Hello,

We make welding torches and sell them through robot dealers. They keep asking for an air-cooled robotic MIG torch with a shock sensor and its own power cable, for a small six-axis arc-welding robot with a hollow wrist. We plan 1,500 a year. We are a turning and milling shop; moulds must stay simple (two halves and loose cores), and assembly is by hand.

It must carry 350 A at 60 % duty, 32 V, with 1.2 mm wire and up to 25 L/min of gas at 0.5 bar, and take standard M6 contact tips. It will be type-tested to IEC 60974-7.

The wrist grips the torch in a split holder, 31 mm in bore and 45 mm long, which must stay insulated from the welding current. It turns ±210° and bears 10.5 N m across the torch and 3.2 N m about it. The feeder is 850 mm along the cable from the holder's rear face. Its 19 mm power socket takes 38 mm of pin, and a round retaining screw (R4) enters 11.5 mm from the pin's end. Gas comes in a 6 mm tube.

Existing programs need the wire at 35° to the wrist axis. The tool point, 15 mm beyond the tip, may lie up to 350 mm ahead of the holder and 110 mm off the axis. The front 50 mm may be 25 mm thick at most, and the body between neck and holder must stay within 50 mm of the axis. Limit the mass to 3.5 kg with the cable.

In a collision the torch must give way before the wrist's limits are reached, and open a 24 V stop loop before the tip has moved 10 mm. The robot then needs 30 mm at the tip to stop. Afterwards the tool point must come back within 0.3 mm by itself. Moves of up to 2 g must not trip it. Dealers must be able to take out a neck on the robot and refit it to ±0.2 mm. Expect spatter and grinding dust.

Regards

**Design reasoning**

**What the wrist allows**

The wrist's limits rule this torch. With the neck at 35°, I place the tool point 303 mm ahead of the holder and 96 mm off the axis. The sensor goes in line between neck and holder, with its pivot 63.5 mm ahead of the holder and 243 mm from the tip. Taken at the pivot, the wrist's 10.5 N m is about 45 N at the nozzle, and I use that as the neck's load case. From below, the sensor must hold against its own neck: I estimate 0.6 kg with its centre 90 mm from the pivot, so 2 g plus gravity gives 0.6 × 29.4 × 0.09 = 1.6 N m. At the middle of the holder, further back, a sideways blow at the tip has up to 1.4 times the lever. So the release torque at the pivot has to lie between 1.6 and about 7.6 N m.

**A joint that comes home**

A ball in a cone with a sliding key is the obvious joint. But the tool point lies 96 mm off the axis, and a key at 13.6 mm radius multiplies its play by seven: 0.05 mm becomes 0.35 mm, already over the 0.3 mm allowed. So no sliding fit may set the direction. I put three hardened Ø4 pins in the shaft's ball and lay them in three ground 90° vees. One spring loads all six contacts, and play disappears. The ball runs with 0.2 mm of play in the ring and only leads the pins back.

The spring has 4 mm wire on a 23 mm mean diameter and 5.5 active coils: 81,500 × 4⁴ / (8 × 23³ × 5.5) = 39 N/mm. Compressed 8.8 mm at rest, it gives 340 N, and 540 N after 5 mm more. As the neck tilts, it rocks on one or two pins while the heel's far side pushes the spring back. The lever is 6.8 + 6.5 mm in the weakest direction and 13.6 + 6.5 mm in the strongest, so it lifts at 4.5 to 6.8 N m. Turning about the axis lifts it at 340 N × 13.6 mm = 4.6 N m.

The spring pushes through a steel guide, which carries a small sleeve, the dog. At rest the dog holds a microswitch closed; a blow in any releasing direction moves the guide back and opens it after 0.35 mm. That is up to 1.5°, or 6.4 mm at the tip, before the guide's own play is counted. A broken lead also stops the robot. The mouth of the seat's bush stops the tilt at 10°.

**Current and gas round a moving joint**

350 A through six small contacts would burn them, so the current gets its own way: a 60 mm² braided strap from the housing to the neck clamp, at 5.8 A/mm². For that to hold, the pins must carry none. The seat sits in a phenolic laminate bush, and so does the thrust washer at the ball's heel. Gas and liner cross in a brass tube that ends in an O-ring at the ball's centre, where tilting moves nothing sideways. A silicone bellows closes the gap against spatter.

For the ±210° I consider a rotary power joint, which needs a sliding 350 A contact and a gas seal in a dusty place. The cable has 683 mm free, and 3.67 rad over that length shears its 11 mm radius by only 6 %. I let the coaxial cable twist. Its ends are screwed in at 20 N m with thread lock, six times the wrist's 3.2 N m. A spring round the cable guards it and the stop lead.

**The neck**

The neck's core is a half-hard copper tube, 12 × 2.5 mm, bent at R65. Its 75 mm² carry 4.7 A/mm². The 45 N load puts 7.7 N m on it at the clamp; over a section modulus of 150 mm³ that is 51 MPa, against about 200 MPa of strength. A blow at the tip aimed at the pivot bends it harder before the sensor slides: 365 N × 34 mm = 12 N m in the bend, or 82 MPa. Glass sleeving and a silicone hose insulate it. I solder it into its brass shank, because brazing would anneal the copper where it is loaded most.

One M6 screw pinches the shank in a brass block. A Ø3 pin in the block enters a 3.02 mm slot in the shank's collar, 10.75 mm from the axis. If the slot comes out 0.01 mm too wide, the play is about 0.03 mm, and at 96 mm it becomes ±0.13 mm. The shank's O-ring sits on a thinner nose, so it passes the clamp's slits untouched. The screw's head is live and only 3 mm deep in the cover's hole, so a silicone plug closes the hole and grips in the screw's socket. A silicone sheet, bonded on, covers the block's rear face, which would be live and bare too.

A hollow M10 × 1 screw draws the block onto the sensor's shaft, and wire and gas pass through it. At 10 N m it pulls with about 5 kN, so the shoulder opens at roughly 19 N m; the load case puts 9 N m there. I estimate 150 °C in the block at full duty, so this joint is all metal, and the rubber on it is silicone.

At the front, a chromed copper nozzle of Ø21 screws on an insulator, phenolic resin moulded between a brass shell and a brass insert. The nozzle therefore isn't live. A bought ceramic orifice spreads the gas. Behind the insulator, the tip holder's collar would be 15 mm of bare, live brass. A turned PTFE sleeve of Ø23 covers it; its lip lies between insulator and collar, so it comes off only after the insulator.

**The holder's spool**

The current reaches the sensor through a brass centre tube, Ø24 inside the holder. Both its ends are Ø36 or more: one closes the sensor, the other clamps the cable's plug. A one-piece insulating spool couldn't pass them, so I make two laminate halves, bonded and dowelled on, with a Ø31 waist 45 mm long. The switch's wires pass under the holder in a groove of the seam.

Behind the spool, 15 mm of the cable clamp would be bare and live, and its screw's head with it. A sleeve 6 mm thick is too stiff to be opened over them, so two rubber halves of Ø48, moulded to the clamp's size, go round both, and a cable tie holds them. At the feeder, 14 mm of the pin stay outside the socket. A rubber sleeve covers them and stands up round the gas fitting, which is live too.

**Making and assembling it**

At 1,500 a year, bar work suits nearly every metal piece: free-cutting brass where current flows, copper where heat matters, tempered 42CrMo4 for the shaft, and hardened 100Cr6 for pins and seat. Covers, bellows and the feeder pin's sleeve are pressed in two-half moulds round cores, 0.8 mm under the size of what they grip, so they hold by stretch. The plug needs no core and is 0.8 mm over the size of its hole. Cable, strap, liners, switch, gas fitting, ceramic, bands and seals are bought.

The sensor is built from the rear: seat and bush, greased shaft, guide, spring, then the centre tube, screwed home at 40 N m. The cover goes on next, and the switch is set with a feeler gauge. Bellows, neck clamp and strap follow, then neck, spool and cable. The rubber halves are put round the cable clamp once its screw is tight. The liner goes in last, from the feeder's end; its screwed nipple draws it out again. In service the nozzle comes off by its knurl, the tip with a 7 mm spanner and the neck with a 5 mm key, once the plug over its screw is pulled.

**Check against the brief**

- **Interfaces:** met. Ø31 × 45 waist, 19 mm pin with its groove 11.5 mm from the end, M6 tip, 6 mm gas tube, and about 853 mm of run. The hollow wrist's bore isn't given, so I have to ask the buyer whether the cable's Ø31 guard passes it.
- **Tool point:** met, at 303 of 350 mm and 96 of 110 mm, with the wire at 35°.
- **Size:** met. The front is Ø21 where 25 mm are allowed, and the switch box's corner is 42 mm from the axis, within the 50.
- **Mass:** met by estimate, at 2.9 of 3.5 kg.
- **Release across the torch:** met for sideways blows at the moment of release, at 4.5 to 6.8 N m at the pivot, which is up to 9.4 N m at the middle of the holder. Missed after that in the stiffest direction, where the rising spring force takes it past 10.5 N m within a few degrees of tilt. Missed too for a blow at the tip aimed straight at the pivot: the neck slides back only at about 365 N, which puts 11 N m on the middle of the holder.
- **Release about the axis:** missed for a pure twist, 4.6 against 3.2 N m. A sideways blow at the tip tilts the neck first, at 30 N or less, which puts 2.6 N m about the axis. The strong spring also brings the pins home, but both release misses call for a softer one, with a rate worked out for full tilt and turn: at least 1.6 N m / 13.3 mm = 120 N at rest against 2 g, and at most 3.2 N m / (1.35 × 13.6 mm + 0.15 × 6.3 mm) = 166 N at the end of its 5 mm, where 1.35 allows for dry friction of 0.15 in the vees and the second term for the heel's rub at 6.3 mm radius. The twisted cable takes its share of the 3.2 N m, so its torque must be measured before the spring is chosen.
- **Stop signal:** missed at the loosest fit. The guide has 0.10 to 0.18 mm of play over its 27 mm, so a blow that pushes it opposite the dog cocks it, and the dog lags by 0.13 to 0.22 mm. The loop then opens at 8.8 to 10.5 mm, against 10. The switch has to be set to open after 0.2 mm, which gives 7.7 mm at most.
- **Room to stop:** met sideways, with about 32 mm left after the latest signal, against 30. Missed head-on, where the tip yields little more than 20 mm at best. A blow at the tip aimed at the pivot has only the 5 mm slide. A forward pull in line with the pivot isn't released at all, and at the tip about 340 N of it puts 10.5 N m on the middle of the holder. I have to ask the buyer whether head-on moves may be slowed to stop within those 5 mm, and forward pulls go unreleased; a longer stroke needs a longer sensor.
- **2 g moves:** met by estimate, 1.6 against 4.5 N m. The softer spring leaves at most 166 N × 13.3 mm = 2.2 N m, so the neck must be weighed and these moves tried with it.
- **Return within 0.3 mm:** to be tested. It depends on MoS2 paste; dry and uncoated, I expect the neck to hang 1 to 2 mm off with the switch closed. Renewing the paste means opening a locked thread. So the pins, the seat and the thrust washer, one of which takes part in every greased contact of the neck, also get a hard carbon coating (DLC) about 2 µm thick, put on below 180 °C to keep the steel hard. The spring guide slides in the housing on grease alone, so it has to run dry in the test too. It has to be tested dry, after hard blows and with the softer spring; it makes these pieces dearer.
- **Neck refit:** met for the neck's direction, with ±0.13 mm from the pin's play. How well the pinched shank repeats its seat in the bore is to be tested.
- **Gas:** to be tested. The tightest passage, the fitting's 3 mm hexagon, has 7.8 mm², so 25 L/min passes at 53 m/s.
- **350 A at 60 %, insulation, spatter and dust, and IEC 60974-7:** to be tested. I trust the phenolic insulator least in the heat. The neck's tin-silver solder melts at 221 °C and creeps well below that, so both must be measured at full duty before release. A plain copper tip will soften and wear, so it has to be of copper-chromium-zirconium. The tip holder's sleeve is PTFE, which stands about 260 °C, and has to prove itself there as well. Sleeves, sheet and plug keep hands off the live brass of both clamps, tip holder, feeder pin and gas fitting. The strap's lug on the neck clamp can still give a shock: the cover's hood slides over it from the front and is open at the rear, where the lug's bare edge lies 2 mm inside a gap about 10 mm high. A silicone strip, pushed in behind the lug, has to close that gap. The plug must go back after every change of neck, or the screw's head can give a shock.
- **±210° twist:** the cable's life and torque are to be tested.

One more weak spot: in a crash, a single pin's contact may reach about 4,000 MPa, close to what hardened bearing steel takes without a dent. The softer spring lowers it, but pins and vees have to be checked for dents after the hard blows of the return test.

The model below has neither the softer spring, nor the switch's closer setting, nor the harder tip, nor the strip behind the lug, nor a longer stroke yet. The first four and the tests named above hold up its release; the head-on stop, the forward pulls and the wrist's bore wait for the buyer's answer.

design.py (build123d, millimetres) builds the pieces and their assembly, and ends with product, the parts list, where each made piece names the folder of its shop programs. Its other words: bodies: what moves as one, the first standing still; joins: how the copies of a body hold; joints: a tree, each at 0 in the pose drawn; after: joints that move first; holds_by: the pair that keeps a setting, or hand, or load; lifted: off the floor for this move; stops: copies that meet at the end of a range; followers: pushed along until they touch; springs: their two ends; cables: drawn only; order: each copy with the way it comes from, and how far; show: about six seconds of the product at work; stands: false if it is held, hung or bolted down; mounted: what a wall, door or bench holds; comes_out: pulls right out; along: threaded on before the wire is fixed; flexes: a piece that bends as the hinge; hosted: borne by the machine named in part_of; slings: cloth or cord fast to two bodies; part_of: the larger machine; in_place: wound, tied or threaded where it sits; yearly: how many are made in a year; spec: the ratings, loads, sizes and flows of such a product; turn: leaves its place by turning; tools: tool points with their payload; tolerances: datums, sizes and fits that matter, by piece. Part 1 of 3:

FILE: design.py
"""Air-cooled robotic MIG torch, 350 A at 60 % duty, with shock sensor and through-arm power cable.

Every round piece lies along its own X, with its front (nozzle) end at x = 0 unless its function says otherwise.
"""
import math
from functools import cache

from build123d import *


AXIS_HEIGHT = 26
SLIP = 0.05  # play of a slip fit, off the shaft
RUN = 0.1  # play of a running fit, off the shaft
PRESS = 0.04  # interference in metal
GRIP = 0.8  # moulded rubber is this much smaller than what it grips, and a plug larger than its hole: twice what the mould strays
BITE = 0.2  # ties and bands are drawn this much into rubber
BOND = 0.1  # play of a soldered or bonded seat
DRIVER_SLOT, DRIVER_SLOT_DEPTH = 1, 1.5  # for a screwdriver
DRILL_CONE = 0.3  # a drill's point is so long for each mm of diameter
PIN_TIGHT, REAM_SHORT = 0.02, 0.5  # the hole of an m6 pin is reamed so much under size, and drilled so much deeper

# Threads: diameter, pitch
M2, M3, M6 = (2, 0.4), (3, 0.5), (6, 1)
M8F, M10F, M12F, M18F, M38F = (8, 1), (10, 1), (12, 1), (18, 1), (38, 1.5)
M3_CLEAR, M6_CLEAR, M6_POCKET, LUG_HOLE = 3.2, 6.6, 11, 6.4
LOCK_D, LOCK_T = 9.9, 1.6  # DIN 7980 spring washer for M6, pressed flat
M2_WASHER_D, M2_WASHER_BORE, M2_WASHER_T = 5, 2.2, 0.3

# Front end; places are measured back from the nozzle's mouth
NOZZLE_D, NOZZLE_L, NOZZLE_BORE = 21, 54, 16
KNURL_FROM, KNURL_TO, KNURL_RUN_OUT, KNURL_TEETH, KNURL_DEPTH = 38, 53, 0.8, 66, 0.25
NOZZLE_THREAD_L = 10  # short, but stronger than the thin wall under it
TIP_D, TIP_L, TIP_OUT, TIP_THREAD_L, TIP_FLATS, TIP_FLATS_L = 8, 40, 3, 8, 7, 10  # standard M6 x 40 contact tip
STICK_OUT = 15  # of the wire, from the tip to the tool point
WIRE_D, TIP_BORE, TIP_BORE_L, TIP_BACK_BORE = 1.2, 1.35, 15, 2.2  # each bore is as long as its drill reaches
TIP_FUNNEL = 3.4  # takes the wire's cut end from the liner
ORIFICE_L, ORIFICE_FLANGE, ORIFICE_PLAY = 18, 3, 0.3  # the nozzle never clamps the ceramic
INSULATOR_D, INSULATOR_L, INSULATOR_RIM, INSULATOR_RIM_D = 20.5, 21.5, 1.2, 17.8
INSULATOR_CORE, INSULATOR_BORE, INSULATOR_STEP, INSERT_D, INSERT_X, INSERT_GROOVE = 18.4, 13.5, 15, 14.6, 17, (22.8, 2, 13.8)
KEY_X, KEY_W, KEY_D, KEY_DEPTH, KEYS = 20, 5, 12, 0.5, 3  # pockets in the shell, which the resin fills
WASHER_D, WASHER_BORE, WASHER_T, WASHER_H = 15.6, 12.8, 0.2, 0.9
HOLDER_D, HOLDER_COLLAR_L, HOLDER_FLATS, HOLDER_FLATS_L = 20, 15, 18, 10
HOLDER_STEM, HOLDER_THREAD_L, HOLDER_SOCKET_L, HOLDER_RELIEF, HOLDER_BORE = 10, 14, 12.5, 1.5, 6.5
GAS_HOLE, GAS_HOLE_X = 2.5, 14
HOLDER_SLEEVE_D, HOLDER_SLEEVE_LIP, HOLDER_SLEEVE_LAP = 23, 1, 2  # the lip lies round the insulator's rim; the rear end laps over the neck collar
COLLAR_D, COLLAR_L = 19.5, 11.5
COLLAR_WEB, COLLAR_PLAY = 4, 0.6  # the play lets the tip holder seat on the conductor
TIP_SEAT_AT = TIP_L - TIP_THREAD_L - TIP_OUT
INSULATOR_AT = NOZZLE_L - NOZZLE_THREAD_L
HOLDER_COLLAR_AT = NOZZLE_L + INSULATOR_L
INSULATOR_END = NOZZLE_THREAD_L + INSULATOR_L
COLLAR_AT = HOLDER_COLLAR_AT + HOLDER_COLLAR_L
HOLDER_L = COLLAR_AT - TIP_SEAT_AT

# Neck; its two straights meet at the knee
NECK_ANGLE, NECK_RADIUS, KNEE_X, KNEE_TO_MOUTH = 35, 65, -157.5, 150
NECK_D = 18
CONDUCTOR_D, CONDUCTOR_WALL, SLEEVING_D = 12, 2.5, 14
CONDUCTOR_THREAD_L = 14.5  # its end seats on the floor of the tip holder, which passes current and heat
SHANK_D, SHANK_L, SHANK_NOSE_L, SHANK_COLLAR_D, SHANK_COLLAR_L, SHANK_SOCKET_L = 16, 15.5, 6.5, 24, 3, 14
# A pin in the clamp and a slot in the shank's collar set the neck's direction, within 0.13 at the tool point
NECK_PIN_D, NECK_PIN_L, NECK_PIN_OUT, NECK_PIN_R, NECK_PIN_ROLL, NECK_SLOT, NECK_SLOT_R = 3, 8, 2.5, 10.75, -45, 3.02, 10.4
LINER_D, LINER_BORE, GAS_BORE = 4.2, 2, 6
# Shank and plug carry their O-rings on thinner noses, so that they pass the clamps' slits untouched
SEAL, SEAL_NOSE_D, SEAL_GROOVE_D, SEAL_GROOVE_W, SEAL_SQUEEZED = (10.5, 1.5), 13, 10.6, 2, 1.2
SEAL_LEAD_D, SEAL_LEAD_ANGLE = 14.2, 30
SEAL_LEAD_L = (SEAL_LEAD_D - SEAL_NOSE_D) / 2 / math.tan(math.radians(SEAL_LEAD_ANGLE))
SHANK_SEAL_X = SHANK_COLLAR_L + SHANK_L + SHANK_NOSE_L - SEAL_GROOVE_W - 1.5

# Neck clamp and its cover
CLAMP_X, CLAMP_L, CLAMP_H, CLAMP_NEAR, CLAMP_FAR = -124, 28, 27, 21, 11
CLAMP_BOSS_D, CLAMP_BOSS_L = 22, 10
CLAMP_SOCKET_L, CLAMP_JAW, CROSS_SLIT, CLAMP_CORNER = 16, 13.5, 1.5, 1.5
CLAMP_WEB_X, CLAMP_WEB_L, CLAMP_WEB_HOLE = 26.5, 2.5, 10.2  # under the head of the wire guide
CLAMP_SCREW_Y, CLAMP_SCREW_X, CLAMP_SCREW_SEAT, LUG_SCREW_X, LUG_SCREW_Y, LUG_THREAD_L = -14, 6.75, 6.4, 22, -11.5, 11
BOSS_PIN_D, BOSS_PIN_L, BOSS_PIN_OUT, BOSS_PIN_R = 2, 6, 2, 9  # keys the clamp on the sensor's shaft
WIRE_GUIDE_L, WIRE_GUIDE_HEAD_D, WIRE_GUIDE_HEAD_L, WIRE_GUIDE_THREAD, WIRE_GUIDE_TAIL_D = 35.5, 12.6, 3.5, (6, 14.5), 7.6
WIRE_GUIDE_KEY, WIRE_GUIDE_KEY_L, WIRE_GUIDE_SOCKET, WIRE_GUIDE_FUNNEL = 6, 5, (26, 31), 6
WIRE_GUIDE_PORT_D, WIRE_GUIDE_PORT_X = 3.5, 23
HOOD_WALL, HOOD_FRONT, HOOD_L, HOOD_NECK_D, HOOD_NECK_L, HOOD_ROUND, HOOD_BLEND = 3.5, 3, 28.8, 28, 10, 4, 4.5
CLAMP_SHEET_T = 0.8  # on the clamp's rear face
SCREW_PLUG_L, SCREW_PLUG_STEM_D, SCREW_PLUG_STEM_L, SCREW_PLUG_RIM_D, SCREW_PLUG_RIM_L = 3, 5.6, 3, 14, 1.2
# The hood over the strap's lug, and the room under it: a height above the axis, and the corners there
HOOD = [(12.5, [(-0.5, -17), (32, -35), (32, 1.5), (26.5, 6.5), (7, 6.5)]), (26, [(9.5, -9), (32, -21.5), (32, -1), (27.5, 3), (13.5, 3)])]
HOOD_ROOM = [(11.5, [(11.5, -22.7), (40, -38.4), (40, 16), (13.5, 16)]), (24.2, [(15.5, -12), (40, -25.5), (40, 16), (16.5, 16)])]

# Shock sensor; places along the torch are measured from the spool's front face
TILT, RETREAT = 10, 5
TILT_LIFT = 3.1  # so far out of the seat, the ball has room for its full tilt
PIVOT_X, BALL_D, BALL_BACK, HEEL_D, HEEL_X = -56, 25.8, 4, 19, 6.5
# The heel's rim and the pins' noses are crowned, so that the neck rocks on no edge; the heel's flat lies within the pins' triangle
CROWN_R, CROWN_ANGLE, HEEL_FLAT_D, PIN_CROWN_L = 10, 14, 13, 2.6
CROWN_SLOPE, CROWN_TANGENT = math.tan(math.radians(CROWN_ANGLE)), CROWN_R * math.tan(math.radians(CROWN_ANGLE / 2))
STEM_D, SPIGOT_D, SHAFT_COLLAR_L, SHAFT_THREAD_L, SHAFT_THROAT, SHAFT_THROAT_L = 18, 14, 3.5, 9.5, 10.2, 10
# Three pins lie in three vees: six contacts under the spring, which leave the neck no play
# Pins, seat and thrust washer are coated with hard carbon, 2 microns thick
# Pins, vees, ball and heel are greased with MoS2 paste, so that the spring slides them home after a blow
PIN_D, PIN_L, PIN_CHAMFER, PIN_FOOT, PIN_ROLLS = 4, 8, 0.3, 8.2, (90, 210, 330)
SEAT_D, SEAT_BORE, SEAT_L, VEE_RELIEF_W, VEE_RELIEF_DEPTH = 33, 26, 16, 1.5, 0.5
DOWEL_D, DOWEL_L, SEAT_DOWEL_X, SEAT_DOWEL_FOOT, BUSH_FLANGE_L = 4, 8, -63, 12.4, 2.5
HOUSING_X, HOUSING_L, HOUSING_D, HOUSING_BORE, NOSE_D, NOSE_L, HOUSING_LIP, MOUTH_D = -71.5, 66.5, 48, 36, 41, 15.5, 2.5, 27
THRUST_BORE, THRUST_D, THRUST_T = 10, 24, 1  # thrust washer AS 1024
THRUST_BUSH_D, THRUST_BUSH_L, THRUST_BUSH_OUT = 27, 2.5, 0.5
GUIDE_L, GUIDE_FLOOR, GUIDE_CUP, GUIDE_HOLE = 27, 4.5, 28, 12
GUIDE_D = HOUSING_BORE - RUN  # greased; it only passes the spring's force on, and sets no direction
GUIDE_NOTCH_W, GUIDE_NOTCH_X = 8, -34  # clears the terminal screw's tip over the whole stroke
# The half coil sets the wire's two ends opposite each other, so that the spring loads the three pins alike
SPRING_WIRE, SPRING_D, SPRING_COILS, SPRING_FREE, SPRING_FITTED = 4, 27, 5.5, 50.3, 41.5  # 340 N at rest, 540 N at the stop
GUIDE_TUBE_D, GUIDE_TUBE_L, GUIDE_TUBE_PRESS_L, GUIDE_TUBE_FUNNEL = 8, 68, 12, 7.2
BALL_SEAL_CORD, BALL_GROOVE_D, BALL_GROOVE_W = 2.5, 12.1, 3.2
DOG_X, DOG_D, DOG_L, DOG_SLOT = -26, 5, 12, 6
SWITCH_FLAT, PLATE_T, PLATE_FROM, PLATE_TO, PLATE_W, PLATE_SCREW_X, PLATE_SCREW_Z = 21.5, 2, -41, -19.5, 23, -24, 7.5
SHEET_T, SHEET_FROM, SHEET_TO, SHEET_W, SHEET_CORNER, SHEET_HOLE = 0.5, -11, 7, 20.5, 1.5, 3  # under the switch
BOOT_L, BOOT_WALL = 7, 0.4  # on its tags
TIP_POCKET_D, TIP_POCKET_DEPTH = 4, 2  # under the switch's screws
PLUNGER_PRESSED = 8.05  # above the switch's holes; it switches at 8.4
POST_X, POST_FLAT, POST_FLAT_L, SPACER_D, SPACER_L = -28, 23.5, 18, 16, 3.2  # the terminal under the cap
SHOULDER_X, SHAFT_X = CLAMP_X + CLAMP_L + CLAMP_BOSS_L, CLAMP_X + CLAMP_WEB_X + CLAMP_WEB_L + SEAL_SQUEEZED
WIRE_GUIDE_X = CLAMP_X + CLAMP_WEB_X - WIRE_GUIDE_HEAD_L
BUSH_X = HOUSING_X + HOUSING_LIP
SEAT_X = BUSH_X + BUSH_FLANGE_L
VEE_X = PIVOT_X - SEAT_X - PIN_D / 2 * math.sqrt(2)  # where the flanks of a vee meet, from the seat's front face
THRUST_X = PIVOT_X + HEEL_X
GUIDE_X = THRUST_X + THRUST_BUSH_OUT
SPRING_X = GUIDE_X + GUIDE_FLOOR
GUIDE_TUBE_X = SPRING_X + SPRING_FITTED + GUIDE_TUBE_PRESS_L - GUIDE_TUBE_L
SWITCH_X, SWITCH_Y = DOG_X - DOG_D / 2 - PLUNGER_PRESSED, SWITCH_FLAT + PLATE_T + SHEET_T

# Microswitch
MICRO_L = 19.8  # case length
MICRO_H = 10.2  # case height
MICRO_T = 6.4  # case thickness
MICRO_BELOW = 2.9  # mounting holes above the case's foot
MICRO_PITCH = 9.5  # between the mounting holes
MICRO_HOLE = 2.35  # mounting hole
MICRO_PX = -2.5  # plunger from the middle, along x
MICRO_PD = 2  # plunger diameter
MICRO_TX = [-8, 0.8, 8]  # terminals along x
MICRO_TERM_W = 3.2  # terminal width
MICRO_TERM_L = 6.4  # terminal length
MICRO_TERM_T = 0.5  # terminal thickness
MICRO_EYE = 1.6  # hole in the terminal
MICRO_FREE = 8.9  # actuator's top at rest, above the holes
PLATE_HOLES = [(SWITCH_X - DOG_X, MICRO_PX + side * MICRO_PITCH / 2) for side in (1, -1)]

# Sensor's rubber
SLEEVE_D, SLEEVE_L, SLEEVE_LIP = 52, 56, 2
PAD_W, PAD_TOP = 30, 26.5
BOX_X, BOX_L, BOX_H, BOX_OUT, BOX_WALL = -34.5, 41, 31, 38.5, 2.5
LID_Y, LID_T, LID_CATCH = 35.5, 2, 0.8  # the lid lies in a groove of the box
LID = (BOX_L - 2 * (BOX_WALL - LID_CATCH), BOX_H - 2 * (BOX_WALL - LID_CATCH), 1 + LID_CATCH)
LEAD_HOLE_Y, LEAD_HOLE_Z, LEAD_HOLE_D, WIRE_TIE_X = 32, -9.5, 3.2, -19.3  # the hole closes round the wires' sleeve
CAP_D, CAP_H, CAP_FLAT, CAP_ROOF, CAP_NOTCH_H = 26, 13, 11.5, 1.5, 9
BELLOWS_X, BELLOWS_L, BELLOWS_D, CUFF_D, CUFF_L, FOLD_D, VALLEY_D, VALLEY_X, BELLOWS_WALL = -95, 39, 45, 25.5, 9.5, 41, 36.4, 19.2, 1.6
RING_WIRE, RING_SWEEP = 1.6, 354
BAND_W, BAND_T = 7, 0.7

# Current strap
LUG_W, LUG_T, LUG_REACH, LUG_GRIP, LUG_WALL = 16, 5.5, 18, 10, 0.8
STRAP_END_W, STRAP_END_T, STRAP_LEAVES, STRAP_ARRIVES = 17.5, 8.5, 150, 80
# Its loop: x, y, z above the axis, width, thickness, roll from lying flat
STRAP_ROWS = [(-97.5, 15, 17.5, 18.5, 9, 16), (-93.5, 23, 16, 19, 10, 42), (-86, 30.5, 15, 20, 9, 85), (-77.5, 28, 19, 21, 9.5, 70),
              (-66, 20.5, 26, 20, 11, 35), (-54.5, 14, 30.5, 19.5, 9, 10)]
STRAP_SLEEVE_WALL = 0.6

# Centre tube, spool and cable clamp
CENTRE_TUBE_X, CENTRE_SPIGOT_L, CENTRE_FLANGE_L, CENTRE_TUBE_D = -17, 12, 3, 24  # six turns of its thread bear ten times their load
SPOOL_DOWEL_FOOT = 5.8
WAY_R, WAY_W, WAY_DEPTH, WAY_BEND = 13.5, 1.5, 1.4, 4  # way of the switch's wires in the spool's far seam
SPOOL_L, SPOOL_WAIST, SPOOL_FLANGE_D, SPOOL_FLANGE_L, SPOOL_ROLL, SPOOL_GAP = 60, 31, 45, 7.5, 15, 0.2
CABLE_CLAMP_X, CABLE_CLAMP_D, CABLE_CLAMP_L, CABLE_SLIT, CABLE_SLIT_X = 60.2, 36, 15, 1.2, 61.5
CABLE_SCREW_X, CABLE_SCREW_Y, CABLE_SCREW_SEAT, CABLE_SCREW_POCKET, SAW_D = 69, -12.3, 6.4, 10.5, 40
CLAMP_SLEEVE_D, CLAMP_SLEEVE_PLAY, CLAMP_SLEEVE_ROOM = 48, 0.1, (10.8, 14.2)  # room for the screw's head, up from the axis
PLUG_SOCKET_L, PLUG_PIN_L, PLUG_SHOULDER_D, PLUG_SHOULDER_L, PLUG_HEX, PLUG_HEX_L = 33, 32, 21, 4.8, 27, 16
PLUG_NOSE_L, PLUG_SEAL_X = 12, 3
CLAMP_END_X = CABLE_CLAMP_X + CABLE_CLAMP_L
SAW_END = (CABLE_SLIT_X + CROSS_SLIT, 0.5 - SHANK_D / 2 - SAW_D / 2)
TERMINAL_X = CLAMP_END_X + PLUG_SHOULDER_L + PLUG_HEX_L

# Slots and flat of the housing, from its front face
DOG_SLOT_X = (DOG_X - HOUSING_X - 1, DOG_X - HOUSING_X + RETREAT)
SWITCH_FLAT_X = (PLATE_FROM - HOUSING_X - 7, PLATE_TO - HOUSING_X + 2.5)
TIP_POCKETS = [(SWITCH_X - HOUSING_X, SWITCH_FLAT, -y) for _, y in PLATE_HOLES]
HOUSING_THREAD_L = CENTRE_SPIGOT_L + 0.5

# Cable ends
TERMINAL_THREAD_L, TERMINAL_D, TERMINAL_FLANGE_L, TERMINAL_FLATS, CRIMP_L = 14, 20, 5, 17, 14
BARB_D, BARB_PITCH, BARB_ROOT, BARB_L, BARB_FUNNEL = 8.8, 6, 2, 14, 7.4
GLAND_D, GLAND_L = 13, 2  # for the O-ring behind the terminal's thread
FERRULE_D, FERRULE_L, FERRULE_SEAT = 19, 19, 3
FRONT_COVER_X, FRONT_COVER_L, FRONT_COVER_D, FRONT_TIE_X = 79, 77, 31, 69
COVER_HEX, COVER_HEX_L, COVER_HEX_ROLL, COVER_STEP_D, COVER_STEP_L = 43, 25, 11, 40, 34.5
REAR_COVER_D, REAR_COVER_L, REAR_TIES_X = 30, 52, (6.5, 46)
TIE_BUNDLE, TIE_W, TIE_T, TIE_HEAD = 28, 3.6, 1.2, (6, 6.4, 4.6)
SMALL_TIE = (2.5, 1, (4.7, 5, 3.6))
FEEDER_D, FEEDER_L, FEEDER_BOSS_D, FEEDER_BOSS_L = 19, 66, 23, 14  # the pin fits the feeder's 19 mm power socket
FEEDER_GROOVE_D, FEEDER_GROOVE_X, FEEDER_GROOVE_R, FEEDER_HEAD_D = 12, 54.5, 4, 17.5
PORT_X, PORT_FLAT, PORT_FLAT_L, FITTING_D, FITTING_L, FITTING_THREAD_L, FITTING_HEX, FITTING_HEX_L = 21, 8, 13, 9.8, 13.5, 5, 10, 3.5
FITTING_SEAL, FITTING_GLAND_D, FITTING_GLAND_L = (6.5, 1), 8.8, 0.8
PIN_SLEEVE_D, PIN_SLEEVE_L, PIN_SLEEVE_W, PIN_SLEEVE_ROOM = 24, 14, 15, 11.8  # from the rear cover to the feeder's socket
NIPPLE_L, NIPPLE_GRIP, NIPPLE_THREAD_L, NIPPLE_HEAD_D, NIPPLE_HEAD_L = 30, 9, 8, 10.5, 3
NIPPLE_GROOVE_X, NIPPLE_GROOVE_D, NIPPLE_GROOVE_W, NIPPLE_SEAL = 11, 4.4, 1.3, (4.5, 1)
FEEDER_X = REAR_COVER_L - FEEDER_BOSS_L
NIPPLE_X, NIPPLE_SEAT, NIPPLE_POCKET = FEEDER_L - NIPPLE_L, FEEDER_L - NIPPLE_HEAD_L, NIPPLE_HEAD_D + 0.5
NIPPLE_TAPPED, NIPPLE_DRILLED = NIPPLE_SEAT - NIPPLE_THREAD_L - 1.6, NIPPLE_SEAT - NIPPLE_THREAD_L - 3.5

# Cable: it leaves the front cover and turns right through these arcs (radius, angle), then runs straight into the rear cover
CABLE_X = FRONT_COVER_X + FRONT_COVER_L  # the limp cable starts to bend within the cover; it is drawn straight there
CABLE_ARCS = [(55, 31), (188, 28), (116, 47), (201, 63), (550, 9), (168, 20), (660, 8)]
CABLE_TAIL = 8.5
CABLE_D = 22
STRANDS_D, GAS_TUBE_D, GAS_TUBE_BORE = 16, 11, 8
GUARD_D, GUARD_WIRE, GUARD_PITCH, GUARD_END_TURNS = 31, 1.2, 4, 11
GUARD_END_PITCHES, GUARD_END_BORE, GUARD_TIE_GAP, GUARD_SAG = (1.6, 1.5), 21.4, 7, 2.5
LEAD_D, LEAD_SLEEVE_D, CORE_D, BULLET_D, BULLET_L = 3.2, 5.5, 1.3, 4, 22
CABLE_L = sum(radius * math.radians(angle) for radius, angle in CABLE_ARCS) + CABLE_TAIL
# The sensor lead winds half a turn under the cable: length along it, degrees down from its outer side
LEAD_ROLLS = [(0, 50), (50, 50), (150, 20), (260, 20), (CABLE_L - 110, 180), (CABLE_L, 180)]

UP = (Align.CENTER, Align.CENTER, Align.MIN)
DOWN = (Align.CENTER, Align.CENTER, Align.MAX)


def half_section(*corners):
    """Half of a round piece about X, through corners (x, diameter); a third number is a chamfer, or a radius if negative."""
    with BuildSketch() as section:
        with BuildLine():
            Polyline(*[(x, d / 2) for x, d, *_ in corners], close=True)
        make_face()
        for x, d, size in (corner for corner in corners if len(corner) == 3):
            vertex = section.vertices().sort_by_distance((x, d / 2, 0))[0]
            if size > 0:
                chamfer(vertex, size)
            else:
                fillet(vertex, -size)
    return section.sketch


def groove(x, width, rim_d, floor_d):
    """The four corners of a square groove."""
    return (x, rim_d), (x, floor_d), (x + width, floor_d), (x + width, rim_d)


def core_d(thread):
    """The tap drill."""
    return thread[0] - thread[1]


def relief_d(thread):
    """The undercut behind an outside thread."""
    return thread[0] - 1.4 * thread[1]


def seal_lead(x, way):
    """The two corners of the cone that leads an O-ring into its bore, from a step at x."""
    return (x, SEAL_LEAD_D), (x + way * SEAL_LEAD_L, SEAL_NOSE_D)


def tube(outside, inside, path):
    with BuildPart() as swept:
        with BuildSketch(Plane(path @ 0, z_dir=path % 0)):
            Circle(outside / 2)
            Circle(inside / 2, mode=Mode.SUBTRACT)
        sweep(path=path)
    return swept.part


# ---------------------------------------------------------------- front end

def make_nozzle():
    shoulder = INSULATOR_AT - ORIFICE_FLANGE
    with BuildPart() as nozzle:
        revolve(half_section(
            (0, NOZZLE_D, 1), *groove(KNURL_FROM - KNURL_RUN_OUT, KNURL_RUN_OUT, NOZZLE_D, NOZZLE_D - 0.5), (NOZZLE_L, NOZZLE_D, 0.6),
            (NOZZLE_L, M18F[0], 0.2), (INSULATOR_AT, M18F[0]), (INSULATOR_AT, M18F[0] + 0.3), (shoulder, M18F[0] + 0.3),
            (shoulder, NOZZLE_BORE), (0, NOZZLE_BORE, 0.3)), Axis.X)
        with BuildSketch(Plane.YZ.offset(KNURL_FROM)):  # straight knurl
            with PolarLocations(NOZZLE_D / 2, KNURL_TEETH):
                RegularPolygon(KNURL_DEPTH, 4)
        extrude(amount=KNURL_TO - KNURL_FROM, mode=Mode.SUBTRACT)
    return nozzle.part


def make_contact_tip():
    seat = TIP_L - TIP_THREAD_L
    with BuildPart() as tip:
        revolve(half_section(
            (0, TIP_BORE), (0, TIP_D - 3), (2.5, TIP_D), (seat, TIP_D, 0.2), (seat, relief_d(M6)), (seat + 2, relief_d(M6)), (seat + 2, M6[0]),
            (TIP_L, M6[0], 0.7), (TIP_L, TIP_BACK_BORE, (TIP_FUNNEL - TIP_BACK_BORE) / 2),
            (TIP_BORE_L + DRILL_CONE * (TIP_BACK_BORE - TIP_BORE), TIP_BACK_BORE), (TIP_BORE_L, TIP_BORE)), Axis.X)
        with Locations(*[(TIP_FLATS_L / 2, 0, side * (TIP_FLATS / 2 + 1)) for side in (1, -1)]):
            Box(TIP_FLATS_L, TIP_D, 2, mode=Mode.SUBTRACT)
    return tip.part


def make_tip_holder():
    collar = HOLDER_L - HOLDER_COLLAR_L
    thread, socket, tapped = collar - HOLDER_THREAD_L, HOLDER_L - HOLDER_SOCKET_L, TIP_THREAD_L + 1
    with BuildPart() as holder:
        revolve(half_section(
            (0, HOLDER_STEM, 0.4), (thread, HOLDER_STEM), (thread, M12F[0], 0.7), *groove(collar - 2, 2, M12F[0], relief_d(M12F))[:3],
            (collar, HOLDER_D, 0.3), (HOLDER_L, HOLDER_D, 0.3), (HOLDER_L, M12F[0], 0.2),
            *groove(socket + HOLDER_RELIEF, -HOLDER_RELIEF, M12F[0], M12F[0] + 0.3)[:3], (socket, HOLDER_BORE), (tapped + 3, HOLDER_BORE),
            (tapped + 2.55, core_d(M6)), (tapped, core_d(M6)), (tapped, M6[0]), (0, M6[0], 0.2)), Axis.X)
        with Locations(*[(collar + HOLDER_COLLAR_L / 2, side * (HOLDER_FLATS / 2 + 1), 0) for side in (1, -1)]):
            Box(HOLDER_FLATS_L, 2, HOLDER_D, mode=Mode.SUBTRACT)
        with Locations(*[Location((GAS_HOLE_X, 0, 0), (roll, 0, 0)) for roll in (0, 90)]):
            Cylinder(GAS_HOLE / 2, HOLDER_STEM + 2, mode=Mode.SUBTRACT)
    return holder.part


def make_holder_sleeve():
    # Insulates the tip holder's collar; it comes off forward once the insulator is unscrewed, and frees the flats
    length, bore, mouth = HOLDER_SLEEVE_LIP + HOLDER_COLLAR_L + HOLDER_SLEEVE_LAP, HOLDER_D + 0.2, INSULATOR_RIM_D + 0.3
    with BuildPart() as sleeve:
        revolve(half_section(
            (0, mouth), (0, HOLDER_SLEEVE_D, 0.3), (length, HOLDER_SLEEVE_D, 0.3), (length, bore), (HOLDER_SLEEVE_LIP, bore),
            (HOLDER_SLEEVE_LIP, mouth)), Axis.X)
    return sleeve.part


def make_orifice():
    # Ceramic gas diffuser
    flange, length = ORIFICE_L - ORIFICE_FLANGE, ORIFICE_L - ORIFICE_PLAY
    with BuildPart() as orifice:
        revolve(half_section(
            (0, 8.3), (0, 13.6, 1), (flange, 13.6), (flange, 16.8), (length, 16.8), (length, 11.8), (2.5, 11.8), (2.5, 8.3)), Axis.X)
        with Locations(*[Location((flange - 4, 0, 0), (roll, 0, 0)) for roll in (0, 60, 120)]):
            Cylinder(1.1, 16, mode=Mode.SUBTRACT)
    return orifice.part


@cache
def insulator_keys():
    """Shell, insert and resin all lie about the shell's front face."""
    with BuildPart() as keys:
        with BuildSketch(Plane.YZ.offset(KEY_X)):
            with PolarLocations((INSULATOR_CORE - KEY_D) / 2 + KEY_DEPTH, KEYS):
                Circle(KEY_D / 2)
            Circle(INSULATOR_CORE / 2 - 0.5, mode=Mode.SUBTRACT)
        extrude(amount=KEY_W)
    return keys.part


def make_insulator_shell():
    # Carries the nozzle
    rim = INSULATOR_END - INSULATOR_RIM
    with BuildPart() as shell:
        revolve(half_section(
            (0, INSULATOR_BORE), (0, M18F[0], 0.7), *groove(NOZZLE_THREAD_L - 2, 2, M18F[0], relief_d(M18F))[:3], (NOZZLE_THREAD_L, INSULATOR_D, 0.5),
            (rim, INSULATOR_D), (rim, INSULATOR_CORE), (INSULATOR_STEP, INSULATOR_CORE), (INSULATOR_STEP, INSULATOR_BORE)), Axis.X)
        add(insulator_keys(), mode=Mode.SUBTRACT)
    return shell.part


INSERT_SKIN = [(INSERT_X, INSERT_D), *groove(*INSERT_GROOVE[:2], INSERT_D, INSERT_GROOVE[2]), (INSULATOR_END - WASHER_H, INSERT_D)]


def make_insulator_insert():
    # Knurled; it screws on the tip holder
    with BuildPart() as insert:
        revolve(half_section((INSERT_X, M12F[0], 0.2), *INSERT_SKIN, (INSULATOR_END - WASHER_H, M12F[0], 0.2)), Axis.X)
    return insert.part


def make_insulator():
    # Resin, moulded between the live insert and the shell
    rim, recess = INSULATOR_END - INSULATOR_RIM, INSULATOR_END - WASHER_H
    with BuildPart() as insulator:
        revolve(half_section(
            (INSULATOR_STEP, INSULATOR_BORE), (INSULATOR_STEP, INSULATOR_CORE), (rim, INSULATOR_CORE), (rim, INSULATOR_RIM_D), (INSULATOR_END, INSULATOR_RIM_D),
            (INSULATOR_END, WASHER_D + 0.4), (recess, WASHER_D + 0.4), *INSERT_SKIN[::-1], (INSERT_X, INSULATOR_BORE)), Axis.X)
        add(insulator_keys())
    return insulator.part


def make_wave_washer():
    # Along Z; it keeps the insulator's thread loaded as it heats and cools
    wave = (WASHER_H - WASHER_T) / 2
    turns = [math.radians(10 * k) for k in range(36)]
    rims = [Edge.make_spline([(d / 2 * math.cos(a), d / 2 * math.sin(a), wave + wave * math.cos(3 * a)) for a in turns], periodic=True)
            for d in (WASHER_BORE, WASHER_D)]
    with BuildPart() as washer:
        extrude(Face.make_surface_from_curves(*rims), amount=WASHER_T, dir=(0, 0, 1))
    return washer.part


def make_welding_wire():
    # The length of wire that lies in the straight of the neck
    with BuildPart() as wire:
        revolve(half_section((0, 0), (0, WIRE_D), (COLLAR_AT, WIRE_D), (COLLAR_AT, 0)), Axis.X)
    return wire.part


# ---------------------------------------------------------------- neck

SHANK_X = CLAMP_X - SHANK_COLLAR_L
NECK_TANGENT = NECK_RADIUS * math.tan(math.radians(NECK_ANGLE / 2))
# Each layer of the neck: its rear end along the torch, its front end back from the nozzle's mouth
CONDUCTOR_ENDS = (SHANK_X + SHANK_SOCKET_L, COLLAR_AT - HOLDER_SOCKET_L)
GLASS_SLEEVE_ENDS = (SHANK_X, COLLAR_AT + COLLAR_WEB + COLLAR_PLAY)
SKIN_ENDS = (SHANK_X, COLLAR_AT + COLLAR_L)
NECK_LINER_ENDS = (WIRE_GUIDE_X + WIRE_GUIDE_SOCKET[1], TIP_L - TIP_OUT)


def neck_straights(ends):
    """The lengths behind and before the bend."""
    return ends[0] - KNEE_X - NECK_TANGENT, KNEE_TO_MOUTH - ends[1] - NECK_TANGENT


def neck_line(ends):
    """The neck's centre line about the knee."""
    rear, front = neck_straights(ends)
    with BuildLine() as line:
        straight = Line((NECK_TANGENT + rear, 0), (NECK_TANGENT, 0))
        bend = JernArc(straight @ 1, straight % 1, NECK_RADIUS, NECK_ANGLE)
        Line(bend @ 1, bend @ 1 + (bend % 1) * front)
    return line.wire()


def make_conductor_tube():
    # Carries current and gas inside the neck
    return tube(CONDUCTOR_D, CONDUCTOR_D - 2 * CONDUCTOR_WALL, neck_line(CONDUCTOR_ENDS))


def make_glass_sleeve():
    # Insulates the conductor
    return tube(SLEEVING_D, CONDUCTOR_D + 0.15, neck_line(GLASS_SLEEVE_ENDS))


def make_neck_skin():
    return tube(NECK_D, SLEEVING_D, neck_line(SKIN_ENDS))


def make_neck_liner():
    # Guides the wire
    return tube(LINER_D, LINER_BORE, neck_line(NECK_LINER_ENDS))


def make_neck_collar():
    with BuildPart() as collar:
        revolve(half_section(
            (0, CONDUCTOR_D + 0.2), (0, COLLAR_D, 0.3), (COLLAR_L, COLLAR_D, 0.4), (COLLAR_L, SLEEVING_D + 0.15, 0.3),
            (COLLAR_WEB, SLEEVING_D + 0.15), (COLLAR_WEB, CONDUCTOR_D + 0.2)), Axis.X)
    return collar.part


def make_neck_shank():
    # Soldered on the conductor in a jig that holds its slot to the bend, and pinched in the clamp
    step, d, nose, bore = SHANK_COLLAR_L + SHANK_L, SHANK_D - SLIP, SEAL_NOSE_D - RUN, CONDUCTOR_D - 2 * CONDUCTOR_WALL
    with BuildPart() as shank:
        revolve(half_section(
            (0, SHANK_COLLAR_D, 0.4), (SHANK_COLLAR_L, SHANK_COLLAR_D, 0.3), (SHANK_COLLAR_L, d), (step, d, 0.6), (step, nose),
            *groove(SHANK_SEAL_X, SEAL_GROOVE_W, nose, SEAL_GROOVE_D), (step + SHANK_NOSE_L, nose, 0.5), (step + SHANK_NOSE_L, bore),
            (SHANK_SOCKET_L, bore), (SHANK_SOCKET_L, CONDUCTOR_D + BOND), (0, CONDUCTOR_D + BOND, 0.3)), Axis.X)
        with BuildSketch(Plane.YZ):  # the slot that sets the neck's direction
            SlotCenterPoint((0, SHANK_COLLAR_D / 2), (0, NECK_SLOT_R), NECK_SLOT)
        extrude(amount=SHANK_COLLAR_L, mode=Mode.SUBTRACT)
    return shank.part


def make_wire_guide():
    # The hollow screw that draws the clamp on the sensor's shaft, at 10 N m. Its tail holds the neck liner's end and catches the wire
    # across the joint; gas comes in by its ports
    tail, (mouth, floor), socket = WIRE_GUIDE_THREAD[1], WIRE_GUIDE_SOCKET, LINER_D + 0.2
    with BuildPart() as guide:
        revolve(half_section(
            (0, GAS_BORE), (0, WIRE_GUIDE_HEAD_D, 0.3), (WIRE_GUIDE_HEAD_L, WIRE_GUIDE_HEAD_D), (WIRE_GUIDE_HEAD_L, M10F[0]), (tail, M10F[0], 0.7),
            (tail, WIRE_GUIDE_TAIL_D), (WIRE_GUIDE_L, WIRE_GUIDE_TAIL_D, 0.4), (WIRE_GUIDE_L, WIRE_GUIDE_FUNNEL),
            (WIRE_GUIDE_L - (WIRE_GUIDE_FUNNEL - LINER_BORE) / 2, LINER_BORE), (floor, LINER_BORE), (floor, socket),
            (mouth + DRILL_CONE * (GAS_BORE - socket), socket), (mouth, GAS_BORE)), Axis.X)
        with BuildSketch(Plane.YZ):
            RegularPolygon(WIRE_GUIDE_KEY / 2, 6, major_radius=False)
        extrude(amount=WIRE_GUIDE_KEY_L, mode=Mode.SUBTRACT)
        with Locations((WIRE_GUIDE_PORT_X, 0, 0)):
            Cylinder(WIRE_GUIDE_PORT_D / 2, WIRE_GUIDE_HEAD_D, mode=Mode.SUBTRACT)
    return guide.part


# ---------------------------------------------------------------- neck clamp

# The two pins' places on a face across the torch, each along its own Z
NECK_PIN = Rot(NECK_PIN_ROLL, 0, 0) * Location((0, 0, NECK_PIN_R), (0, 90, 0))
BOSS_PIN = Location((0, 0, -BOSS_PIN_R), (0, 90, 0))


def make_neck_clamp():
    length, web = CLAMP_L + CLAMP_BOSS_L, CLAMP_WEB_X + CLAMP_WEB_L
    with BuildPart() as clamp:
        with BuildSketch(Plane.YZ):
            with Locations(((CLAMP_FAR - CLAMP_NEAR) / 2, 0)):
                RectangleRounded(CLAMP_NEAR + CLAMP_FAR, CLAMP_H, CLAMP_CORNER)
        extrude(amount=CLAMP_L)
        revolve(half_section((CLAMP_L, 0), (CLAMP_L, CLAMP_BOSS_D), (length, CLAMP_BOSS_D, 0.3), (length, 0)), Axis.X)
        revolve(half_section(
            (0, 0), (0, SHANK_D + 1), (0.5, SHANK_D), (CLAMP_SOCKET_L, SHANK_D), *seal_lead(CLAMP_SOCKET_L, 1),
            *groove(CLAMP_WEB_X, CLAMP_WEB_L, SEAL_NOSE_D, CLAMP_WEB_HOLE)[:3], (web, SPIGOT_D), (length - 0.3, SPIGOT_D), (length, SPIGOT_D + 0.6),
            (length, 0)), Axis.X, mode=Mode.SUBTRACT)
        with Locations((CLAMP_JAW, 0, 0)):
            Box(CROSS_SLIT, CLAMP_NEAR, CLAMP_H, align=(Align.MIN, Align.MAX, Align.CENTER), mode=Mode.SUBTRACT)
        Box(CLAMP_JAW + 1, CLAMP_NEAR, CROSS_SLIT, align=(Align.MIN, Align.MAX, Align.CENTER), mode=Mode.SUBTRACT)
        with Locations(Location((CLAMP_SCREW_X, CLAMP_SCREW_Y, 0), (180, 0, 0))):  # pinch screw, from below
            Cylinder(M6[0] / 2, CLAMP_H, mode=Mode.SUBTRACT)
            Cylinder(M6_CLEAR / 2, CLAMP_H, align=UP, mode=Mode.SUBTRACT)
        with Locations((CLAMP_SCREW_X, CLAMP_SCREW_Y, -CLAMP_SCREW_SEAT)):
            Cylinder(M6_POCKET / 2, CLAMP_H, align=DOWN, mode=Mode.SUBTRACT)
        with Locations((LUG_SCREW_X, LUG_SCREW_Y, CLAMP_H / 2)):
            Cylinder(M6[0] / 2, LUG_THREAD_L, align=DOWN, mode=Mode.SUBTRACT)
            Cylinder(core_d(M6) / 2, CLAMP_H, align=DOWN, mode=Mode.SUBTRACT)
        with Locations(NECK_PIN):
            Cylinder((NECK_PIN_D - PIN_TIGHT) / 2, NECK_PIN_L - NECK_PIN_OUT, align=UP, mode=Mode.SUBTRACT)
            Cylinder(NECK_PIN_D / 2 - 0.1, NECK_PIN_L - NECK_PIN_OUT + REAM_SHORT, align=UP, mode=Mode.SUBTRACT)
        with Locations(Pos(length, 0, 0) * BOSS_PIN):
            Cylinder(BOSS_PIN_D / 2, BOSS_PIN_L - BOSS_PIN_OUT, align=DOWN, mode=Mode.SUBTRACT)
    return clamp.part


def make_clamp_sheet():
    # Insulates the clamp's rear face; open on the far side, where the boss reaches the clamp's edge
    with BuildPart() as sheet:
        with BuildSketch(Plane.YZ):
            with Locations(((CLAMP_FAR - CLAMP_NEAR) / 2, 0)):
                RectangleRounded(CLAMP_NEAR + CLAMP_FAR - GRIP, CLAMP_H - GRIP, CLAMP_CORNER)
            Circle((CLAMP_BOSS_D + BOND) / 2, mode=Mode.SUBTRACT)
            with Locations((CLAMP_FAR, 0)):
                Rectangle(CLAMP_FAR, CLAMP_BOSS_D / 2, mode=Mode.SUBTRACT)
        extrude(amount=CLAMP_SHEET_T)
    return sheet.part


def make_screw_plug():
    # From the head of the neck's pinch screw; it closes the cover's hole and grips in the screw's socket
    d, end = M6_POCKET + GRIP, SCREW_PLUG_L + SCREW_PLUG_RIM_L
    with BuildPart() as plug:
        revolve(half_section(
            (-SCREW_PLUG_STEM_L, 0), (-SCREW_PLUG_STEM_L, SCREW_PLUG_STEM_D, 0.5), (0, SCREW_PLUG_STEM_D), (0, d), (SCREW_PLUG_L, d),
            (SCREW_PLUG_L, SCREW_PLUG_RIM_D), (end, SCREW_PLUG_RIM_D, -0.5), (end, 0)), Axis.X)
    return plug.part


def make_insulating_dowel():
    # Keys without conducting
    with BuildPart() as dowel:
        revolve(half_section((0, 0), (0, DOWEL_D, 0.3), (DOWEL_L, DOWEL_D, 0.3), (DOWEL_L, 0)), Axis.X)
    return dowel.part


def hood(levels, near):
    """The facets between two levels, cut off so far from the axis on the near side."""
    with BuildPart() as facets:
        for z, corners in levels:
            with BuildSketch(Plane.XY.offset(z)):
                Polygon(*corners, align=None)
        loft(ruled=True)
        split(bisect_by=Plane.XZ.offset(near), keep=Keep.BOTTOM)
    return facets.part


@cache
def clamp_cover_body():
    """About the clamp's front face."""
    side, near, far = CLAMP_H / 2 + HOOD_WALL, CLAMP_NEAR + HOOD_WALL + 1.5, CLAMP_FAR + HOOD_WALL
    with BuildPart() as body:
        with BuildSketch(Plane.YZ.offset(-HOOD_FRONT)) as outline:
            with Locations(((far - near) / 2, 0)):
                Rectangle(near + far, 2 * side)
            chamfer(outline.vertices().group_by(Axis.X)[-1], 5)
            fillet(outline.vertices().group_by(Axis.X)[0].sort_by(Axis.Y)[-1], HOOD_ROUND)
        extrude(amount=HOOD_L + HOOD_FRONT)
        fillet(body.faces().sort_by(Axis.X)[0].edges(), 2)
        revolve(half_section((-HOOD_NECK_L, 0), (-HOOD_NECK_L, HOOD_NECK_D, -2.5), (0, HOOD_NECK_D), (0, 0)), Axis.X)
        for x, spread in ((-HOOD_FRONT - HOOD_BLEND, 0), (0.5 - HOOD_FRONT, HOOD_BLEND)):  # the boss blends into the front
            with BuildSketch(Plane.YZ.offset(x)):
                with Locations((-spread, 0)):
                    Ellipse(HOOD_NECK_D / 2 - 0.5 + spread, HOOD_NECK_D / 2 - 0.5 + spread / 2)
        loft()
        add(hood(HOOD, near))
    return body.part


@cache
def clamp_cover_room():
    collar, end = -SHANK_COLLAR_L - 0.2, HOOD_L + 10
    with BuildPart() as room:
        with BuildSketch(Plane.YZ):
            with Locations(((CLAMP_FAR - CLAMP_NEAR) / 2, 0)):
                RectangleRounded(CLAMP_NEAR + CLAMP_FAR - GRIP, CLAMP_H - GRIP, CLAMP_CORNER)
        extrude(amount=end)
        revolve(half_section(
            (-HOOD_NECK_L, 0), (-HOOD_NECK_L, NECK_D + 0.2), (collar, NECK_D + 0.2), (collar, SHANK_COLLAR_D + 0.6), (end, SHANK_COLLAR_D + 0.6),
            (end, 0)), Axis.X)
        add(hood(HOOD_ROOM, CLAMP_NEAR - GRIP / 2))  # for the lug; open to the far side
    return room.part


def make_clamp_cover():
    with BuildPart() as cover:
        add(clamp_cover_body())
        add(clamp_cover_room(), mode=Mode.SUBTRACT)
        with Locations((CLAMP_SCREW_X, CLAMP_SCREW_Y, 0)):
            Cylinder(M6_POCKET / 2, CLAMP_H, align=DOWN, mode=Mode.SUBTRACT)  # way for the pinch screw
    return cover.part


# ---------------------------------------------------------------- shock sensor

def make_sensor_shaft():
    # About the ball's centre. The ball only guides the pins back into their vees; the spring bears on its heel
    front, shoulder, bore = SHAFT_X - PIVOT_X, SHOULDER_X - PIVOT_X, core_d(M10F)
    collar, tapped, crown = shoulder + SHAFT_COLLAR_L, front + SHAFT_THREAD_L, HEEL_FLAT_D + 2 * CROWN_TANGENT
    with BuildPart() as shaft:
        Sphere(BALL_D / 2, rotation=(0, 90, 0))
        split(bisect_by=Plane.YZ.offset(BALL_BACK), keep=Keep.BOTTOM)
        revolve(half_section(
            (front, 0), (front, SPIGOT_D - SLIP, 0.3), (shoulder, SPIGOT_D - SLIP), (shoulder, CLAMP_BOSS_D, 0.3), (collar, CLAMP_BOSS_D, 0.3),
            (collar, STEM_D), (0, STEM_D), (0, HEEL_D), (HEEL_X - CROWN_SLOPE * (HEEL_D - crown) / 2, HEEL_D), (HEEL_X, crown, -CROWN_R),
            (HEEL_X, 0)), Axis.X)
        revolve(half_section(
            (front, 0), (front, M10F[0] + 0.4), (front + 0.2, M10F[0]), (tapped, M10F[0]), (tapped, bore), (-SHAFT_THROAT_L - 0.6, bore),
            (-SHAFT_THROAT_L, SHAFT_THROAT), *groove(-BALL_GROOVE_W / 2, BALL_GROOVE_W, SHAFT_THROAT, BALL_GROOVE_D), (BALL_BACK - 1, SHAFT_THROAT),
            (HEEL_X, BALL_GROOVE_D), (HEEL_X, 0)), Axis.X, mode=Mode.SUBTRACT)
        with Locations(*[Rot(roll, 0, 0) * Pos(0, 0, PIN_FOOT) for roll in PIN_ROLLS]):
            Cylinder((PIN_D - PIN_TIGHT) / 2, PIN_L, align=UP, mode=Mode.SUBTRACT)
            Cylinder(PIN_D / 2 - 0.1, 2 * REAM_SHORT, mode=Mode.SUBTRACT)
        with Locations(Pos(shoulder, 0, 0) * BOSS_PIN):
            Cylinder((BOSS_PIN_D + SLIP) / 2, BOSS_PIN_OUT + 0.3, align=UP, mode=Mode.SUBTRACT)
    return shaft.part


def make_locating_pin():
    # From its foot; hardened and ground, and pressed into the ball with its crowned nose outward
    crown = PIN_L - PIN_CROWN_L + CROWN_TANGENT
    with BuildPart() as pin:
        revolve(half_section(
            (0, 0), (0, PIN_D, PIN_CHAMFER), (crown, PIN_D, -CROWN_R), (PIN_L, PIN_D - 2 * CROWN_SLOPE * (PIN_L - crown)), (PIN_L, 0)), Axis.X)
    return pin.part


def seat_dowel(front):
    """The foot of the dowel that keys the seat, in a piece whose front face is at x = front."""
    return Location((SEAT_DOWEL_X - front, SEAT_DOWEL_FOOT, 0), (-90, 0, 0))


def seat_ring(stock=0):
    """With so much stock in its bore."""
    bore = SEAT_BORE - 2 * stock
    with BuildPart() as ring:
        revolve(half_section((0, bore), (0, SEAT_D, 0.4), (SEAT_L, SEAT_D), (SEAT_L, bore, 0.4 + stock)), Axis.X)
    return ring.part


def make_seat():
    # Hardened ring with three square vees
    depth = SEAT_L - VEE_X
    with BuildPart() as seat:
        add(seat_ring())
        for roll in PIN_ROLLS:
            with BuildSketch(Plane.XY.rotated((roll, 0, 0)).offset(SEAT_BORE / 4)):
                Polygon((VEE_X, 0), (SEAT_L, -depth), (SEAT_L, depth), align=None)
                with Locations((VEE_X - VEE_RELIEF_DEPTH, 0)):
                    Rectangle(depth, VEE_RELIEF_W, align=(Align.MIN, Align.CENTER))  # run-out for the grinding wheel
            extrude(amount=SEAT_D / 2, mode=Mode.SUBTRACT)
        with Locations(seat_dowel(SEAT_X)):
            Cylinder((DOWEL_D + BOND) / 2, DOWEL_L, align=UP, mode=Mode.SUBTRACT)
    return seat.part


def tilt_stop_d(x):
    """The diameter, at x along the torch, of the cone on which the shaft's stem lies at full tilt."""
    angle = math.radians(TILT)
    return 2 * (PIVOT_X + TILT_LIFT - x) * math.tan(angle) + STEM_D / math.cos(angle)


def make_seat_bush():
    # Keeps welding current out of the seat; its mouth stops the tilt
    d, length = HOUSING_BORE - BOND, BUSH_FLANGE_L + SEAT_L
    with BuildPart() as bush:
        revolve(half_section(
            (0, tilt_stop_d(BUSH_X)), (0, d, 0.5), (length, d), (length, SEAT_D + BOND, 0.3), (BUSH_FLANGE_L, SEAT_D + BOND),
            (BUSH_FLANGE_L, tilt_stop_d(SEAT_X))), Axis.X)
        with Locations(seat_dowel(BUSH_X)):
            Cylinder((DOWEL_D + BOND) / 2, DOWEL_L, align=UP, mode=Mode.SUBTRACT)
    return bush.part


def make_housing():
    # Under the rubber
    thread = HOUSING_L - HOUSING_THREAD_L
    with BuildPart() as housing:
        revolve(half_section(
            (0, MOUTH_D), (0, NOSE_D, 2), (NOSE_L, NOSE_D), (NOSE_L, HOUSING_D, 0.5), (HOUSING_L, HOUSING_D, 0.4), (HOUSING_L, M38F[0], 0.3),
            (thread, M38F[0]), (thread, M38F[0] + 0.4), (thread - 3, M38F[0] + 0.4), (thread - 3, HOUSING_BORE, 0.4), (HOUSING_LIP, HOUSING_BORE),
            (HOUSING_LIP, MOUTH_D)), Axis.X)
        with BuildSketch(Plane.XZ):  # for the dog, and opposite for the key screw
            with Locations((sum(DOG_SLOT_X) / 2, 0)):
                SlotCenterToCenter(DOG_SLOT_X[1] - DOG_SLOT_X[0], DOG_SLOT)
        extrude(amount=HOUSING_D, both=True, mode=Mode.SUBTRACT)
        with BuildSketch(Plane.XZ):
            with Locations(*[(PLATE_SCREW_X - HOUSING_X, side * PLATE_SCREW_Z) for side in (1, -1)]):
                Circle(M3[0] / 2)
        extrude(amount=-HOUSING_D, mode=Mode.SUBTRACT)
        with Locations((SWITCH_FLAT_X[0], SWITCH_FLAT, 0)):
            Box(SWITCH_FLAT_X[1] - SWITCH_FLAT_X[0], 5, HOUSING_D, align=(Align.MIN, Align.MIN, Align.CENTER), mode=Mode.SUBTRACT)
        with Locations(*[Pos(pocket) * Rot(90, 0, 0) for pocket in TIP_POCKETS]):
            Cylinder(TIP_POCKET_D / 2, TIP_POCKET_DEPTH, align=UP, mode=Mode.SUBTRACT)
        with Locations((POST_X - HOUSING_X, 0, POST_FLAT)):
            Box(POST_FLAT_L, HOUSING_D, 5, align=UP, mode=Mode.SUBTRACT)
            Cylinder(M6[0] / 2, POST_FLAT, align=DOWN, mode=Mode.SUBTRACT)
        with Locations(seat_dowel(HOUSING_X)):
            Cylinder((DOWEL_D + BOND) / 2, DOWEL_L + 1, align=UP, mode=Mode.SUBTRACT)
    return housing.part


def make_thrust_washer():
    # The ball's heel rocks on it
    with BuildPart() as washer:
        revolve(half_section((0, THRUST_BORE), (0, THRUST_D), (THRUST_T, THRUST_D), (THRUST_T, THRUST_BORE)), Axis.X)
    return washer.part


def make_thrust_bush():
    # Keeps welding current from the spring guide out of the ball
    d, pocket = THRUST_BUSH_D - BOND, THRUST_D + BOND
    with BuildPart() as bush:
        revolve(half_section((0, pocket), (0, d), (THRUST_BUSH_L, d, 0.3), (THRUST_BUSH_L, THRUST_BORE), (THRUST_T, THRUST_BORE), (THRUST_T, pocket)), Axis.X)
    return bush.part

def make_spring_guide():
    # Carries the dog, and opposite it the key screw that clocks it while the sensor is screwed shut
    recess = THRUST_BUSH_L - THRUST_BUSH_OUT
    with BuildPart() as guide:
        revolve(half_section(
            (0, THRUST_BUSH_D, 0.3), (0, GUIDE_D, 0.5), (GUIDE_L, GUIDE_D, 0.3), (GUIDE_L, GUIDE_CUP, 0.3), (GUIDE_FLOOR, GUIDE_CUP, -0.5),
            (GUIDE_FLOOR, GUIDE_HOLE), (recess, GUIDE_HOLE), (recess, THRUST_BUSH_D)), Axis.X)
        with Locations(Location((DOG_X - GUIDE_X, 0, 0), (90, 0, 0))):
            Cylinder(M3[0] / 2, HOUSING_BORE, mode=Mode.SUBTRACT)
        with BuildSketch():
            SlotCenterPoint((GUIDE_L, 0), (GUIDE_NOTCH_X - GUIDE_X, 0), GUIDE_NOTCH_W)
        extrude(amount=HOUSING_BORE, mode=Mode.SUBTRACT)
    return guide.part


def make_sensor_spring():
    # Along Z, at its fitted length
    with BuildPart() as spring:
        Cylinder(SPRING_D / 2, SPRING_FITTED, align=UP)
        Cylinder(SPRING_D / 2 - SPRING_WIRE, SPRING_FITTED, align=UP, mode=Mode.SUBTRACT)
    return spring.part


def make_dog():
    # A sleeve, screwed on the spring guide; it holds the switch pressed
    with BuildPart() as dog:
        revolve(half_section((0, M3_CLEAR), (0, DOG_D), (DOG_L, DOG_D), (DOG_L, M3_CLEAR)), Axis.X)
    return dog.part


def make_switch_plate():
    # Flat, about the dog at rest; its slots set the switch
    with BuildPart() as plate:
        with BuildSketch():
            with Locations(((PLATE_FROM + PLATE_TO) / 2 - DOG_X, 0)):
                RectangleRounded(PLATE_TO - PLATE_FROM, PLATE_W, 1.5)
            with Locations((RETREAT, 0)):
                SlotCenterToCenter(2 * RETREAT + 1, DOG_SLOT, mode=Mode.SUBTRACT)
            with Locations(*[(PLATE_SCREW_X - DOG_X, side * PLATE_SCREW_Z) for side in (1, -1)]):
                SlotCenterToCenter(1.2, 3.4, mode=Mode.SUBTRACT)
            with Locations(*PLATE_HOLES):
                Circle(M2[0] / 2, mode=Mode.SUBTRACT)
        extrude(amount=PLATE_T)
    return plate.part


def make_switch_sheet():
    # Flat, about the switch's holes; it parts the switch and its tags from the live plate
    with BuildPart() as sheet:
        with BuildSketch():
            with Locations((0, (SHEET_FROM + SHEET_TO) / 2)):
                RectangleRounded(SHEET_W, SHEET_TO - SHEET_FROM, SHEET_CORNER)
            with GridLocations(MICRO_PITCH, 0, 2, 1):
                Circle(SHEET_HOLE / 2, mode=Mode.SUBTRACT)
        extrude(amount=SHEET_T)
    return sheet.part


def make_tag_boot():
    # Along Z from the root of a tag, shrunk over it and its soldered wire
    with BuildPart() as boot:
        with BuildSketch():
            RectangleRounded(CORE_D + 2 * BOOT_WALL, MICRO_TERM_W + 2 * BOOT_WALL, BOOT_WALL)
            Rectangle(MICRO_TERM_T, MICRO_TERM_W, mode=Mode.SUBTRACT)
        extrude(amount=BOOT_L)
        with Locations((0, 0, BOOT_L)):
            Box(CORE_D, MICRO_TERM_W, BOOT_L / 2, align=DOWN, mode=Mode.SUBTRACT)
    return boot.part
